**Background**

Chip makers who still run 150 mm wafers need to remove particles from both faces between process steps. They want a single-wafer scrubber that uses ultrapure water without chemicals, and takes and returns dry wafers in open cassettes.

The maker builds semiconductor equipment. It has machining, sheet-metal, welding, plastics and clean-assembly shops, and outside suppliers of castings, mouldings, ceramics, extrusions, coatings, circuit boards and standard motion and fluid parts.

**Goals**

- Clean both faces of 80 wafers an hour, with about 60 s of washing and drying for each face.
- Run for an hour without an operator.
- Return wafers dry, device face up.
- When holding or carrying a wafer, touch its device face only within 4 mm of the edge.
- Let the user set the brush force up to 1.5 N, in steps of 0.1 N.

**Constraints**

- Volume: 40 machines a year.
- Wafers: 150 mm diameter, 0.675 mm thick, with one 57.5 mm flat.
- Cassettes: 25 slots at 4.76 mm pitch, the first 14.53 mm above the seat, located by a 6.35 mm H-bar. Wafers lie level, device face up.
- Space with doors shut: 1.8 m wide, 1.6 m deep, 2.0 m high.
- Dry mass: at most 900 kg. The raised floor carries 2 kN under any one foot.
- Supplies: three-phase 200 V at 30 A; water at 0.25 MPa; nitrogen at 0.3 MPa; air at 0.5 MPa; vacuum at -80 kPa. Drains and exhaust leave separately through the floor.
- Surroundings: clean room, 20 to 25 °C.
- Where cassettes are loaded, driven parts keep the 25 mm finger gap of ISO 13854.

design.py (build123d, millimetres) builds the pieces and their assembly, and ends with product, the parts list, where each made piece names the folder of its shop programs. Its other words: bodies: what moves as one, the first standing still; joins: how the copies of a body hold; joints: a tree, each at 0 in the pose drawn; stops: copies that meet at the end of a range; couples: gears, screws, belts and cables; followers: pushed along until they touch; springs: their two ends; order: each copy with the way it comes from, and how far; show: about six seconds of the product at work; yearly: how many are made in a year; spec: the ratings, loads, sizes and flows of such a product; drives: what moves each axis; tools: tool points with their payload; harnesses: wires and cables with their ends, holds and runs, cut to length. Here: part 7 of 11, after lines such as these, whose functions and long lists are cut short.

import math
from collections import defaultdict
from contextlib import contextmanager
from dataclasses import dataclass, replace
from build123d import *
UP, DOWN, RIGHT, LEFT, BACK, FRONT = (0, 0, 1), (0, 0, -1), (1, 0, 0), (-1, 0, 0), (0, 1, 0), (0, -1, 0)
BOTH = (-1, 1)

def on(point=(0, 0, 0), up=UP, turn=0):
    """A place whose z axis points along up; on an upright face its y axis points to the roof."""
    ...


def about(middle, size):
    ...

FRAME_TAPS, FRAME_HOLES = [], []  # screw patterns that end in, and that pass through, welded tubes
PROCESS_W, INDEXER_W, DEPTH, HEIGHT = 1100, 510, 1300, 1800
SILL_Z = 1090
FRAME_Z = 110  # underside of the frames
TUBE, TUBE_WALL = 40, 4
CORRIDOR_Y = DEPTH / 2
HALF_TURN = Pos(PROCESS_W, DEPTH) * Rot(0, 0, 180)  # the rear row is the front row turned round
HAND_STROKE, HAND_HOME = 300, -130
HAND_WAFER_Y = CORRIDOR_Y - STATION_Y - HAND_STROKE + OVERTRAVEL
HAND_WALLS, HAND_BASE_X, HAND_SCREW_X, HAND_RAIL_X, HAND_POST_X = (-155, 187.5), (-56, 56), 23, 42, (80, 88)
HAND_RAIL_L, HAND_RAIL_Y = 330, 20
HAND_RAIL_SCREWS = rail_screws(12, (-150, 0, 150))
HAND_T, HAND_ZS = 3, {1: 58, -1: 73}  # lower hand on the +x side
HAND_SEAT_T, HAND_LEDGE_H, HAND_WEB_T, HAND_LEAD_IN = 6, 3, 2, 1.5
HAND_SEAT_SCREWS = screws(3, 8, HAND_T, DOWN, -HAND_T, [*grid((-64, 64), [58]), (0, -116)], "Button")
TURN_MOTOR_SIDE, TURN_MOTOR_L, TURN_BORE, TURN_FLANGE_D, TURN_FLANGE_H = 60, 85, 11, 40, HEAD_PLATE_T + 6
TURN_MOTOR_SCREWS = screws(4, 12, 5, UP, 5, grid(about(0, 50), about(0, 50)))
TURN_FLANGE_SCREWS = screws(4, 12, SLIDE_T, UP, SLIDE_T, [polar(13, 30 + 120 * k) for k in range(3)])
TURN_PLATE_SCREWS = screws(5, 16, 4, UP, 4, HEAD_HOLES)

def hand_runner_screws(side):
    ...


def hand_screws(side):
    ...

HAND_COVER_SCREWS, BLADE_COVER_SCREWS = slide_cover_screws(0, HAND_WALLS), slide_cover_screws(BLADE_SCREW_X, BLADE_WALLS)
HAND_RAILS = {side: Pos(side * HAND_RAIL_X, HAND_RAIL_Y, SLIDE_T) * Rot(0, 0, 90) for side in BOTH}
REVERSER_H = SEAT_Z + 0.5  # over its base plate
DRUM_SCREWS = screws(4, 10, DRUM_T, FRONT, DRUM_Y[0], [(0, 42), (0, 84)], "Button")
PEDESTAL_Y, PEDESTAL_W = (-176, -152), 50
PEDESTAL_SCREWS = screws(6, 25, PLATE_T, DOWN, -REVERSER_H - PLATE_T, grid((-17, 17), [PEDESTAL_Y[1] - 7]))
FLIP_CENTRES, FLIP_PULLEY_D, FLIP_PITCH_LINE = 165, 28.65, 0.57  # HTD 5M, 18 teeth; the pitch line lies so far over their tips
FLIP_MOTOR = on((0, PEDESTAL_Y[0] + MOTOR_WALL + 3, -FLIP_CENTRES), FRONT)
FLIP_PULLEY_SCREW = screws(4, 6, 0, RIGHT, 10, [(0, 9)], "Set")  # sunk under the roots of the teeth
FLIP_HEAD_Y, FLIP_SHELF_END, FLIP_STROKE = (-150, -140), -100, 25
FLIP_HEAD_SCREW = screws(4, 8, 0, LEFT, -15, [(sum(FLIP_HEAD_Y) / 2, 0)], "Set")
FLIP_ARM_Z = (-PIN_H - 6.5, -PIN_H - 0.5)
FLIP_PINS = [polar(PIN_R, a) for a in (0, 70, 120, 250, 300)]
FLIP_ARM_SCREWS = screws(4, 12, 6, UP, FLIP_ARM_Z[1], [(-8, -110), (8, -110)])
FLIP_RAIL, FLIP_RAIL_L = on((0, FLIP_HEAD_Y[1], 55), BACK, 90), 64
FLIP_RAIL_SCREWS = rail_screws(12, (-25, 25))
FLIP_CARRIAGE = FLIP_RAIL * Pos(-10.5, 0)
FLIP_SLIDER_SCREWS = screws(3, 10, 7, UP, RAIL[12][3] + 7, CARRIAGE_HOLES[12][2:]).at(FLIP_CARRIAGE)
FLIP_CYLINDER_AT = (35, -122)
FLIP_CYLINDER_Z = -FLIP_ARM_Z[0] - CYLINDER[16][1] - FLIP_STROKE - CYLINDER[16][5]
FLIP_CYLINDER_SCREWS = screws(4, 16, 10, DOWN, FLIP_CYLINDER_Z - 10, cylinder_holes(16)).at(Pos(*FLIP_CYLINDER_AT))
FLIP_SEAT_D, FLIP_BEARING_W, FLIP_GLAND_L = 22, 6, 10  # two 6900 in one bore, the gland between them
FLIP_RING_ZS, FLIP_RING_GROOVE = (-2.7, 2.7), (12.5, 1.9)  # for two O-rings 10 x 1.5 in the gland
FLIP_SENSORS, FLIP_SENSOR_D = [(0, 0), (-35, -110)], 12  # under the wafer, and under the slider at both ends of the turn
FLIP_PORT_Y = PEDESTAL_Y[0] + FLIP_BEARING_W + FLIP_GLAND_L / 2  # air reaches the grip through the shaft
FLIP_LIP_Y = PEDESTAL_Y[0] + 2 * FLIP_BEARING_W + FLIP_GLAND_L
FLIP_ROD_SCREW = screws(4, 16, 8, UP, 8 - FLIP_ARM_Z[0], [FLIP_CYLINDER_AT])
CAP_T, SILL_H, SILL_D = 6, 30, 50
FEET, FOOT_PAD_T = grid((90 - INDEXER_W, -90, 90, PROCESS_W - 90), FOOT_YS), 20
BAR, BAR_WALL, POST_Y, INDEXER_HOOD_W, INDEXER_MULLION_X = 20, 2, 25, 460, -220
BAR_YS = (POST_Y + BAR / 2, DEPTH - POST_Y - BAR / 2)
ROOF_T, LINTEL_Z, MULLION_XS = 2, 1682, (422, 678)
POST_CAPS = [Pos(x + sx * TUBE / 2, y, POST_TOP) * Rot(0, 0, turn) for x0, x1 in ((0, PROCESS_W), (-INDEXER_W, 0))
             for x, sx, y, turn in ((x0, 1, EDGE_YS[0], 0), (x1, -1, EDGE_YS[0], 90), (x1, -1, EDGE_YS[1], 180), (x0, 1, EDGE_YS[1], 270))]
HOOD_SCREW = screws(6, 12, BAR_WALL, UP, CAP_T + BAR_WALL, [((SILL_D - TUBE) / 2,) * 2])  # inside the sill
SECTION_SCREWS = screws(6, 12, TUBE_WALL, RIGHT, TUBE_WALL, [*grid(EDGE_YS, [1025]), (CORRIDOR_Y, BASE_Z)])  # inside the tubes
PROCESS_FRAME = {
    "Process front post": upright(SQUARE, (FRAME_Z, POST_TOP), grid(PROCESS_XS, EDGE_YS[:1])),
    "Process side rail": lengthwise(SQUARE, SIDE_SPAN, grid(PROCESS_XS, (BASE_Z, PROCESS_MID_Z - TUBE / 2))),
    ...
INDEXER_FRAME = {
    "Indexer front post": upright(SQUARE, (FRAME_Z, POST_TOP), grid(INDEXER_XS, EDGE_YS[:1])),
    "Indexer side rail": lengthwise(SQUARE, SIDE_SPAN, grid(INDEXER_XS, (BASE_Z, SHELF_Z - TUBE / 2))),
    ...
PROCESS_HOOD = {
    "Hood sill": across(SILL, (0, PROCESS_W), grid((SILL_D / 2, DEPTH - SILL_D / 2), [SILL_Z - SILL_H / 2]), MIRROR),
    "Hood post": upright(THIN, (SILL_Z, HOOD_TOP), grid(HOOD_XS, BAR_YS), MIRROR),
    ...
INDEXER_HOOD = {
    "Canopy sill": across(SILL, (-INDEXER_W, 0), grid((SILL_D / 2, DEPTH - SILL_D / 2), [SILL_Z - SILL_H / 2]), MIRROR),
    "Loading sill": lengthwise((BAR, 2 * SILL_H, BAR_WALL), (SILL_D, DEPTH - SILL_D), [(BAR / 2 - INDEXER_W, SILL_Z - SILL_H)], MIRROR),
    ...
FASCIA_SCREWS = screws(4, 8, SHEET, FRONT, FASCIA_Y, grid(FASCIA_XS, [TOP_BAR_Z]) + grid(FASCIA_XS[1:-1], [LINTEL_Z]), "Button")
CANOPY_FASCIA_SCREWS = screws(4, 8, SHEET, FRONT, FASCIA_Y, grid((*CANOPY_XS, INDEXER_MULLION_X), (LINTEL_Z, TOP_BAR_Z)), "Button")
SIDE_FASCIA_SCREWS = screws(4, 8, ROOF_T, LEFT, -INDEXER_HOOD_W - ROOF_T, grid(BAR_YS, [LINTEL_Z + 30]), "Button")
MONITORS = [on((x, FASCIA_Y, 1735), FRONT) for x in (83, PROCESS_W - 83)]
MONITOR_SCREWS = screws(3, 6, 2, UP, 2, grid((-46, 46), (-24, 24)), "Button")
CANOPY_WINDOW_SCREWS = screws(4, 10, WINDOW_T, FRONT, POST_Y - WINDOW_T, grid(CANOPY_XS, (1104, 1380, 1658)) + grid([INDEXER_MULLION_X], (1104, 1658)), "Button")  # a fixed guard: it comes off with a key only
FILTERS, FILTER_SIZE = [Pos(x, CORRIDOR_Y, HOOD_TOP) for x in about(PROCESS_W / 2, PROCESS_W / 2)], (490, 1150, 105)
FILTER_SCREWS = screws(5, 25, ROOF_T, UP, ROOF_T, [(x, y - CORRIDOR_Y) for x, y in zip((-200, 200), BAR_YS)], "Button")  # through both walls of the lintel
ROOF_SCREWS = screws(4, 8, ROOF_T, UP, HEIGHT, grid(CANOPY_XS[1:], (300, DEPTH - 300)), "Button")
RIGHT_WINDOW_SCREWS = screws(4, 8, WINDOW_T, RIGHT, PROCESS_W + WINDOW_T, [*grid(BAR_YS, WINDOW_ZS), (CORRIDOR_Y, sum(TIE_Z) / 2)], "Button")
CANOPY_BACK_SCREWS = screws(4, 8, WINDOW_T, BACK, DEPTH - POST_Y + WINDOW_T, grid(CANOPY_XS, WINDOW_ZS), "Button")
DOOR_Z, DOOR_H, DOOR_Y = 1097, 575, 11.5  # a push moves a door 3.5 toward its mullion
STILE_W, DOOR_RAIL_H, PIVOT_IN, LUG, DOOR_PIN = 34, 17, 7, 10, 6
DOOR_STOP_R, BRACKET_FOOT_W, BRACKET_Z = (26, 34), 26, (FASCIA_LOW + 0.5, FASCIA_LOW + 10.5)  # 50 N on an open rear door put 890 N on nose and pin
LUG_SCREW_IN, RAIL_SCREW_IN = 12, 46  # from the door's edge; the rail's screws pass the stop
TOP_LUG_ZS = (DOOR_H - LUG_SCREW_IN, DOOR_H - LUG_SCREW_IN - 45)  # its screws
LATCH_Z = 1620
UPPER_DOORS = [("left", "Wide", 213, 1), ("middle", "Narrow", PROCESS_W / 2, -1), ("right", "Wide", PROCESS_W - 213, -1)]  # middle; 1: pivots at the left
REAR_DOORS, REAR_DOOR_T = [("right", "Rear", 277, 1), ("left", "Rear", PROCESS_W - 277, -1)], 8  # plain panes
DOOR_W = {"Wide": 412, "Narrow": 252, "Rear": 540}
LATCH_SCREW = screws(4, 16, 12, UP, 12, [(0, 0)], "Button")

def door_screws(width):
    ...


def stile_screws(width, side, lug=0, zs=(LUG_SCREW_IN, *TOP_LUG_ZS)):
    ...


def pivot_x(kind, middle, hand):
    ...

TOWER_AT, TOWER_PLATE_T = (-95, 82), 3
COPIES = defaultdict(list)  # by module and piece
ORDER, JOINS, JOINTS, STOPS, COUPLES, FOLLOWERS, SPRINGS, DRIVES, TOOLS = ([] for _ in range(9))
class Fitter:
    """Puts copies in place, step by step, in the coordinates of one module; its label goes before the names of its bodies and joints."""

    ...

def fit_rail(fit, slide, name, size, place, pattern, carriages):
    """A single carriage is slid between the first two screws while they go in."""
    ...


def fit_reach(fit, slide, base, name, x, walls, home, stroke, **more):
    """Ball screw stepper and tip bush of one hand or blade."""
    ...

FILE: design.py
def fit_transfer_head(lift):
    turn = lift.moving("turn")
    fit = turn.within(Rot(0, 0, 180))
    with lift.group("turn drive"):
        lift.put("Turn plate")
        turn.driven(lift.motor("Turn motor", turn, Rot(0, 0, 180), TURN_MOTOR_SCREWS), 5, 11, 180)
    lift.screw(TURN_PLATE_SCREWS)
    turn.joint("hinge", lift, (0, 0, 0), DOWN, (-5, 185))
    fit = fit.within(Pos(0, 0, TURN_FLANGE_H))
    base = fit.put("Hand slide base")
    fit.screw(TURN_FLANGE_SCREWS)
    hands = {1: fit.moving("lower hand"), -1: fit.moving("upper hand")}
    for side, slide in hands.items():
        fit_rail(fit, slide, "Hand rail", 12, HAND_RAILS[side], HAND_RAIL_SCREWS, [HAND_RAILS[side] * Pos(HAND_HOME - HAND_RAIL_Y, 0)])
        slide.put("Lower hand runner" if side > 0 else "Upper hand runner")
        slide.screw(hand_runner_screws(side))
        fit_reach(fit, slide, base, "Hand motor", side * HAND_SCREW_X, HAND_WALLS, HAND_HOME, HAND_STROKE, after={"reverser grip": FLIP_STROKE, lift.body: HAND_ZS[1] - HAND_ZS[side]})
    fit.put("Hand slide cover")
    fit.screw(HAND_COVER_SCREWS)
    for side, slide in hands.items():
        top = Pos(0, HAND_WAFER_Y, HAND_ZS[side] + HAND_T)
        with slide.group("fork", UP, 60):
            slide.put("Hand", top * Pos(0, 0, -HAND_T / 2) * Rot(0, 90 - 90 * side, 0))
            seat = slide.put("Hand seat", top)
            slide.screw(HAND_SEAT_SCREWS.at(top))
        slide.screw(hand_screws(side))
        TOOLS.append({"on": seat, "at": fit.point((0, HAND_WAFER_Y, HAND_ZS[side] + HAND_T + HAND_LEDGE_H)), "payload_kg": 0.03})


def fit_reverser(fit):
    head, rotor, grip = fit.moving("turn"), fit.moving("motor"), fit.moving("grip")
    with fit.group("unit", UP, 400):
        pedestal = fit.put("Reverser pedestal")
        fit.put("Reverser plate", way=DOWN, travel=80)
        fit.screw(PEDESTAL_SCREWS)
        fit.put_all("Reverser sensor", [Pos(*p, -REVERSER_H) for p in FLIP_SENSORS], DOWN)
        with fit.group("shaft and bearing", FRONT, 80):
            shaft = head.put("Reverser shaft")
            rings = [fit.bearing(6900, head, on((0, FLIP_LIP_Y - FLIP_BEARING_W, 0), BACK), FRONT, pedestal)]
        port = on((0, FLIP_PORT_Y, 0), BACK, 180)
        with fit.group("gland", FRONT, 60):
            fit.put("Reverser gland", port, join=("press", pedestal))
            for z, way in zip(FLIP_RING_ZS, (FRONT, BACK)):
                fit.put("Gland seal", port * Pos(0, 0, z), way, 10)
        rings.append(fit.bearing(6900, head, on((0, PEDESTAL_Y[0], 0), BACK), FRONT, pedestal))  # one sleeve presses both rings; the shaft's head stands on the anvil
        JOINS.extend([shaft, ring, "press"] for ring in rings)
        fit.put("Hose fitting", on((PEDESTAL_W / 2, FLIP_PORT_Y, 0), RIGHT), RIGHT)
        stepper = fit.motor("Gear motor", rotor, FLIP_MOTOR)
        pulleys = []
        for axle, z in ((rotor, -FLIP_CENTRES), (head, 0)):
            place = on((0, PEDESTAL_Y[0] - 0.3 * (axle is rotor), z), FRONT)
            pulleys.append(axle.put("Reverser pulley", place, FRONT))
            axle.screw(FLIP_PULLEY_SCREW.at(place))
        belt = fit.step([fit.copy("Reverser belt", on((0, PEDESTAL_Y[0] - 1.6, 0), FRONT, -90))], in_place="wound")[0]
        with fit.group("jaws", BACK):
            head.put("Reverser head")
            fit_rail(head, grip, "Reverser rail", 12, FLIP_RAIL, FLIP_RAIL_SCREWS, [FLIP_CARRIAGE])
            head.cylinder(16, FLIP_STROKE, grip, on((*FLIP_CYLINDER_AT, FLIP_CYLINDER_Z), UP, 90), 0, UP, 50)
            head.screw(FLIP_CYLINDER_SCREWS)
            fit_reverser_arm(head)
            with fit.group("moving jaw", path=[(0, 1, 0), (0, 0, 100)]):
                grip.put("Reverser slider")
                fit_reverser_arm(grip.within(Rot(0, 180, 0)))
            grip.screw(FLIP_SLIDER_SCREWS)
            grip.screw(FLIP_ROD_SCREW)
        head.screw(FLIP_HEAD_SCREW)
        head.put("Hose fitting", on((0, FLIP_HEAD_Y[1], 0), BACK), BACK, 20)
    head.joint("hinge", fit, (0, PEDESTAL_Y[1], 0), BACK, (0, 180))
    rotor.joint("hinge", fit, (0, PEDESTAL_Y[1], -FLIP_CENTRES), BACK)
    grip.joint("slide", head, (*FLIP_CYLINDER_AT, 0), UP, (0, FLIP_STROKE))
    COUPLES.append({"follows": rotor.body, "drive": head.body, "between": pulleys, "belt": belt})
    head.driven(stepper, 3.5, 8, 180)


def fit_reverser_hood(fit):
    with fit.group("hood"):
        face = fit.put("Reverser hood face")
        fit.put("Reverser hood", way=BACK, join=("weld", face))
    fit.screw(DRUM_SCREWS)


def fit_reverser_arm(fit):
    fit.put("Reverser arm", way=BACK)
    fit.screw(FLIP_ARM_SCREWS)
    fit.put_all("Chuck pin", [Pos(*p, FLIP_ARM_Z[1]) for p in FLIP_PINS])


def weld_up(fit, members):
    """Sets the tubes in a jig, each against one that is there, and welds those that meet; gives each copy's box."""
    waiting, boxes = [], {}
    for name, member in members.items():
        w, h, _ = member.section
        for start in member.starts:
            place = on(start, member.way)
            ends = [(place * Pos(s * w / 2, s * h / 2, member.length * (s > 0))).position for s in BOTH]
            waiting.append((name, place, [sorted(pair) for pair in zip(*ends)]))
    while waiting:
        tube = next(t for t in waiting if not boxes or meeting_tubes(boxes, t[2]))
        name, place, box = tube
        waiting.remove(tube)
        ways = (UP, DOWN, FRONT, BACK, LEFT, RIGHT)
        free = [way for way in ways if not any(min(shared(other, [(a + 3000 * min(c, 0), b + 3000 * max(c, 0)) for (a, b), c in zip(box, way)])) > 0.01 for other in boxes.values())]
        boxes[fit.put(name, place, free[0], join=("weld", *meeting_tubes(boxes, box)))] = box
    return boxes


def shared(box, other):
    return sorted(min(a[1], b[1]) - max(a[0], b[0]) for a, b in zip(box, other))


def meeting_tubes(boxes, box):
    return [copy for copy, other in boxes.items() if shared(box, other)[0] > -0.01 and shared(box, other)[1] > 5]


def fit_frames(fit):
    for word, members, caps, feet in (("process frame", PROCESS_FRAME, POST_CAPS[:4], FEET[4:]), ("indexer frame", INDEXER_FRAME, POST_CAPS[4:], FEET[:4])):
        with fit.group(word, LEFT):
            boxes = weld_up(fit, members)
            for place in caps:
                fit.put("Post cap", place, join=("weld", *meeting_tubes(boxes, [about(c, 10) for c in place.position])))
            for x, y in feet:
                fit.put("Foot pad", Pos(x, y, FRAME_Z - FOOT_PAD_T), DOWN, join=("weld", *meeting_tubes(boxes, [about(c, 10) for c in (x, y, FRAME_Z)])))
            fit.put_all("Levelling foot", [Pos(*p) for p in feet], DOWN)
    FRAME_HOLES.append(SECTION_SCREWS)
    fit.mount(SECTION_SCREWS, singly=True, sunk=TUBE)


def fit_hood_frames(fit):
    for word, members, caps in (("hood frame", PROCESS_HOOD, POST_CAPS[:4]), ("canopy frame", INDEXER_HOOD, POST_CAPS[4:])):
        with fit.group(word, UP, 700):
            boxes = weld_up(fit, members)
            if members is PROCESS_HOOD:
                for row, doors in ((Fitter("front"), UPPER_DOORS), (Fitter("rear", HALF_TURN), REAR_DOORS)):
                    for x in [pivot_x(*door[1:]) for door in doors]:
                        foot = [sorted(pair) for pair in zip(*[row.point((x + s * BRACKET_FOOT_W / 2, POST_Y, z)) for s, z in zip(BOTH, BRACKET_Z)])]
                        row.put("Door bracket", Pos(x, 0), FRONT, join=("weld", *meeting_tubes(boxes, foot)))
                lintels = [lintel for lintel in COPIES["", "Hood lintel"] if place_of(lintel).position.Y > CORRIDOR_Y]
                fit.put("Rear fascia", HALF_TURN, BACK, join=("weld", *lintels))  # stitch welds
            else:
                fit.put("Tower plate", join=("weld", *meeting_tubes(boxes, [about(c, 10) for c in (TOWER_AT[0], SILL_D - 10, SILL_Z)])))
        FRAME_HOLES.append(HOOD_SCREW.at(*caps))
        fit.screw(FRAME_HOLES[-1], singly=True, sunk=SILL_H)


def fit_upper_door(row, mullions, word, kind, middle, hand):
    width, x = DOOR_W[kind], pivot_x(kind, middle, hand)
    door = row.moving(f"{word} door").within(Pos(middle, DOOR_Y, DOOR_Z))
    mullion = min(mullions, key=lambda m: abs(m - middle - hand * width / 2))
    latch = on((mullion - hand * BAR / 2, BAR_YS[0], LATCH_Z), (-hand, 0, 0))
    row.put("Door latch", latch, FRONT)
    row.mount(LATCH_SCREW.at(latch))
    with door.group(f"{word} door leaf", path=[(0, -22, 0), (0, 0, -9), (0, -200, 0)]):  # under the stop's nose
        if kind == "Rear":
            frame = door.put("Rear door")
            door.put("Strike plate", on((hand * (width / 2 - 13), REAR_DOOR_T, LATCH_Z - DOOR_Z), BACK), BACK, join=("glue", frame))
            door.put("Lug nut plate", Pos(x - middle, REAR_DOOR_T), BACK, join=("glue", frame))
        else:
            door.put(f"{kind} door backing")
            door.put(f"{kind} door pane", way=FRONT)
            frame = door.put(f"{kind} door frame", way=FRONT)
            door.screw(door_screws(width))
            door.screw(stile_screws(width, hand, zs=(LUG_SCREW_IN, TOP_LUG_ZS[0])))
            door.put("Push strip", Pos(hand * (width - STILE_W) / 2, 0), FRONT, join=("glue", frame))
    door.put("Door lug", Pos(x - middle, -LUG / 2, LUG_SCREW_IN), travel=12)
    door.put("Top door lug", Pos(x - middle, -LUG / 2), DOWN, 12)
    door.screw(stile_screws(width, -hand, LUG))
    bracket = min(COPIES[row.label, "Door bracket"], key=lambda copy: (place_of(copy).position - Vector(row.point((x, 0, 0)))).length)
    door.joint("hinge", row, (x - middle, -LUG / 2, 0), (0, 0, -hand), (0, 90))
    STOPS.append({"joint": door.body, "at": 90, "between": [frame, bracket]})


def fit_hood_skin(fit):
    fit.put("Front fascia", way=FRONT)
    fit.mount(FASCIA_SCREWS)
    for row, mullions, doors in ((Fitter("front"), MULLION_XS, UPPER_DOORS), (Fitter("rear", HALF_TURN), [PROCESS_W / 2], REAR_DOORS)):
        for door in doors:
            fit_upper_door(row, mullions, *door)
    for place in MONITORS:
        fit.unit(["Monitor case", "Monitor readout"], place, FRONT)
        fit.screw(MONITOR_SCREWS.at(place))
    for piece, pattern, way in (("Canopy fascia", CANOPY_FASCIA_SCREWS, FRONT), ("Canopy window", CANOPY_WINDOW_SCREWS, FRONT), ("Canopy back", CANOPY_BACK_SCREWS, BACK),
                                ("Canopy roof", SIDE_FASCIA_SCREWS, LEFT), ("Right window", RIGHT_WINDOW_SCREWS, RIGHT)):
        fit.put(piece, way=way)
        fit.mount(pattern)
    fit.mount(ROOF_SCREWS)
    fit.put_all("Fan filter unit", FILTERS, travel=150)
    fit.mount(FILTER_SCREWS.at(*FILTERS))
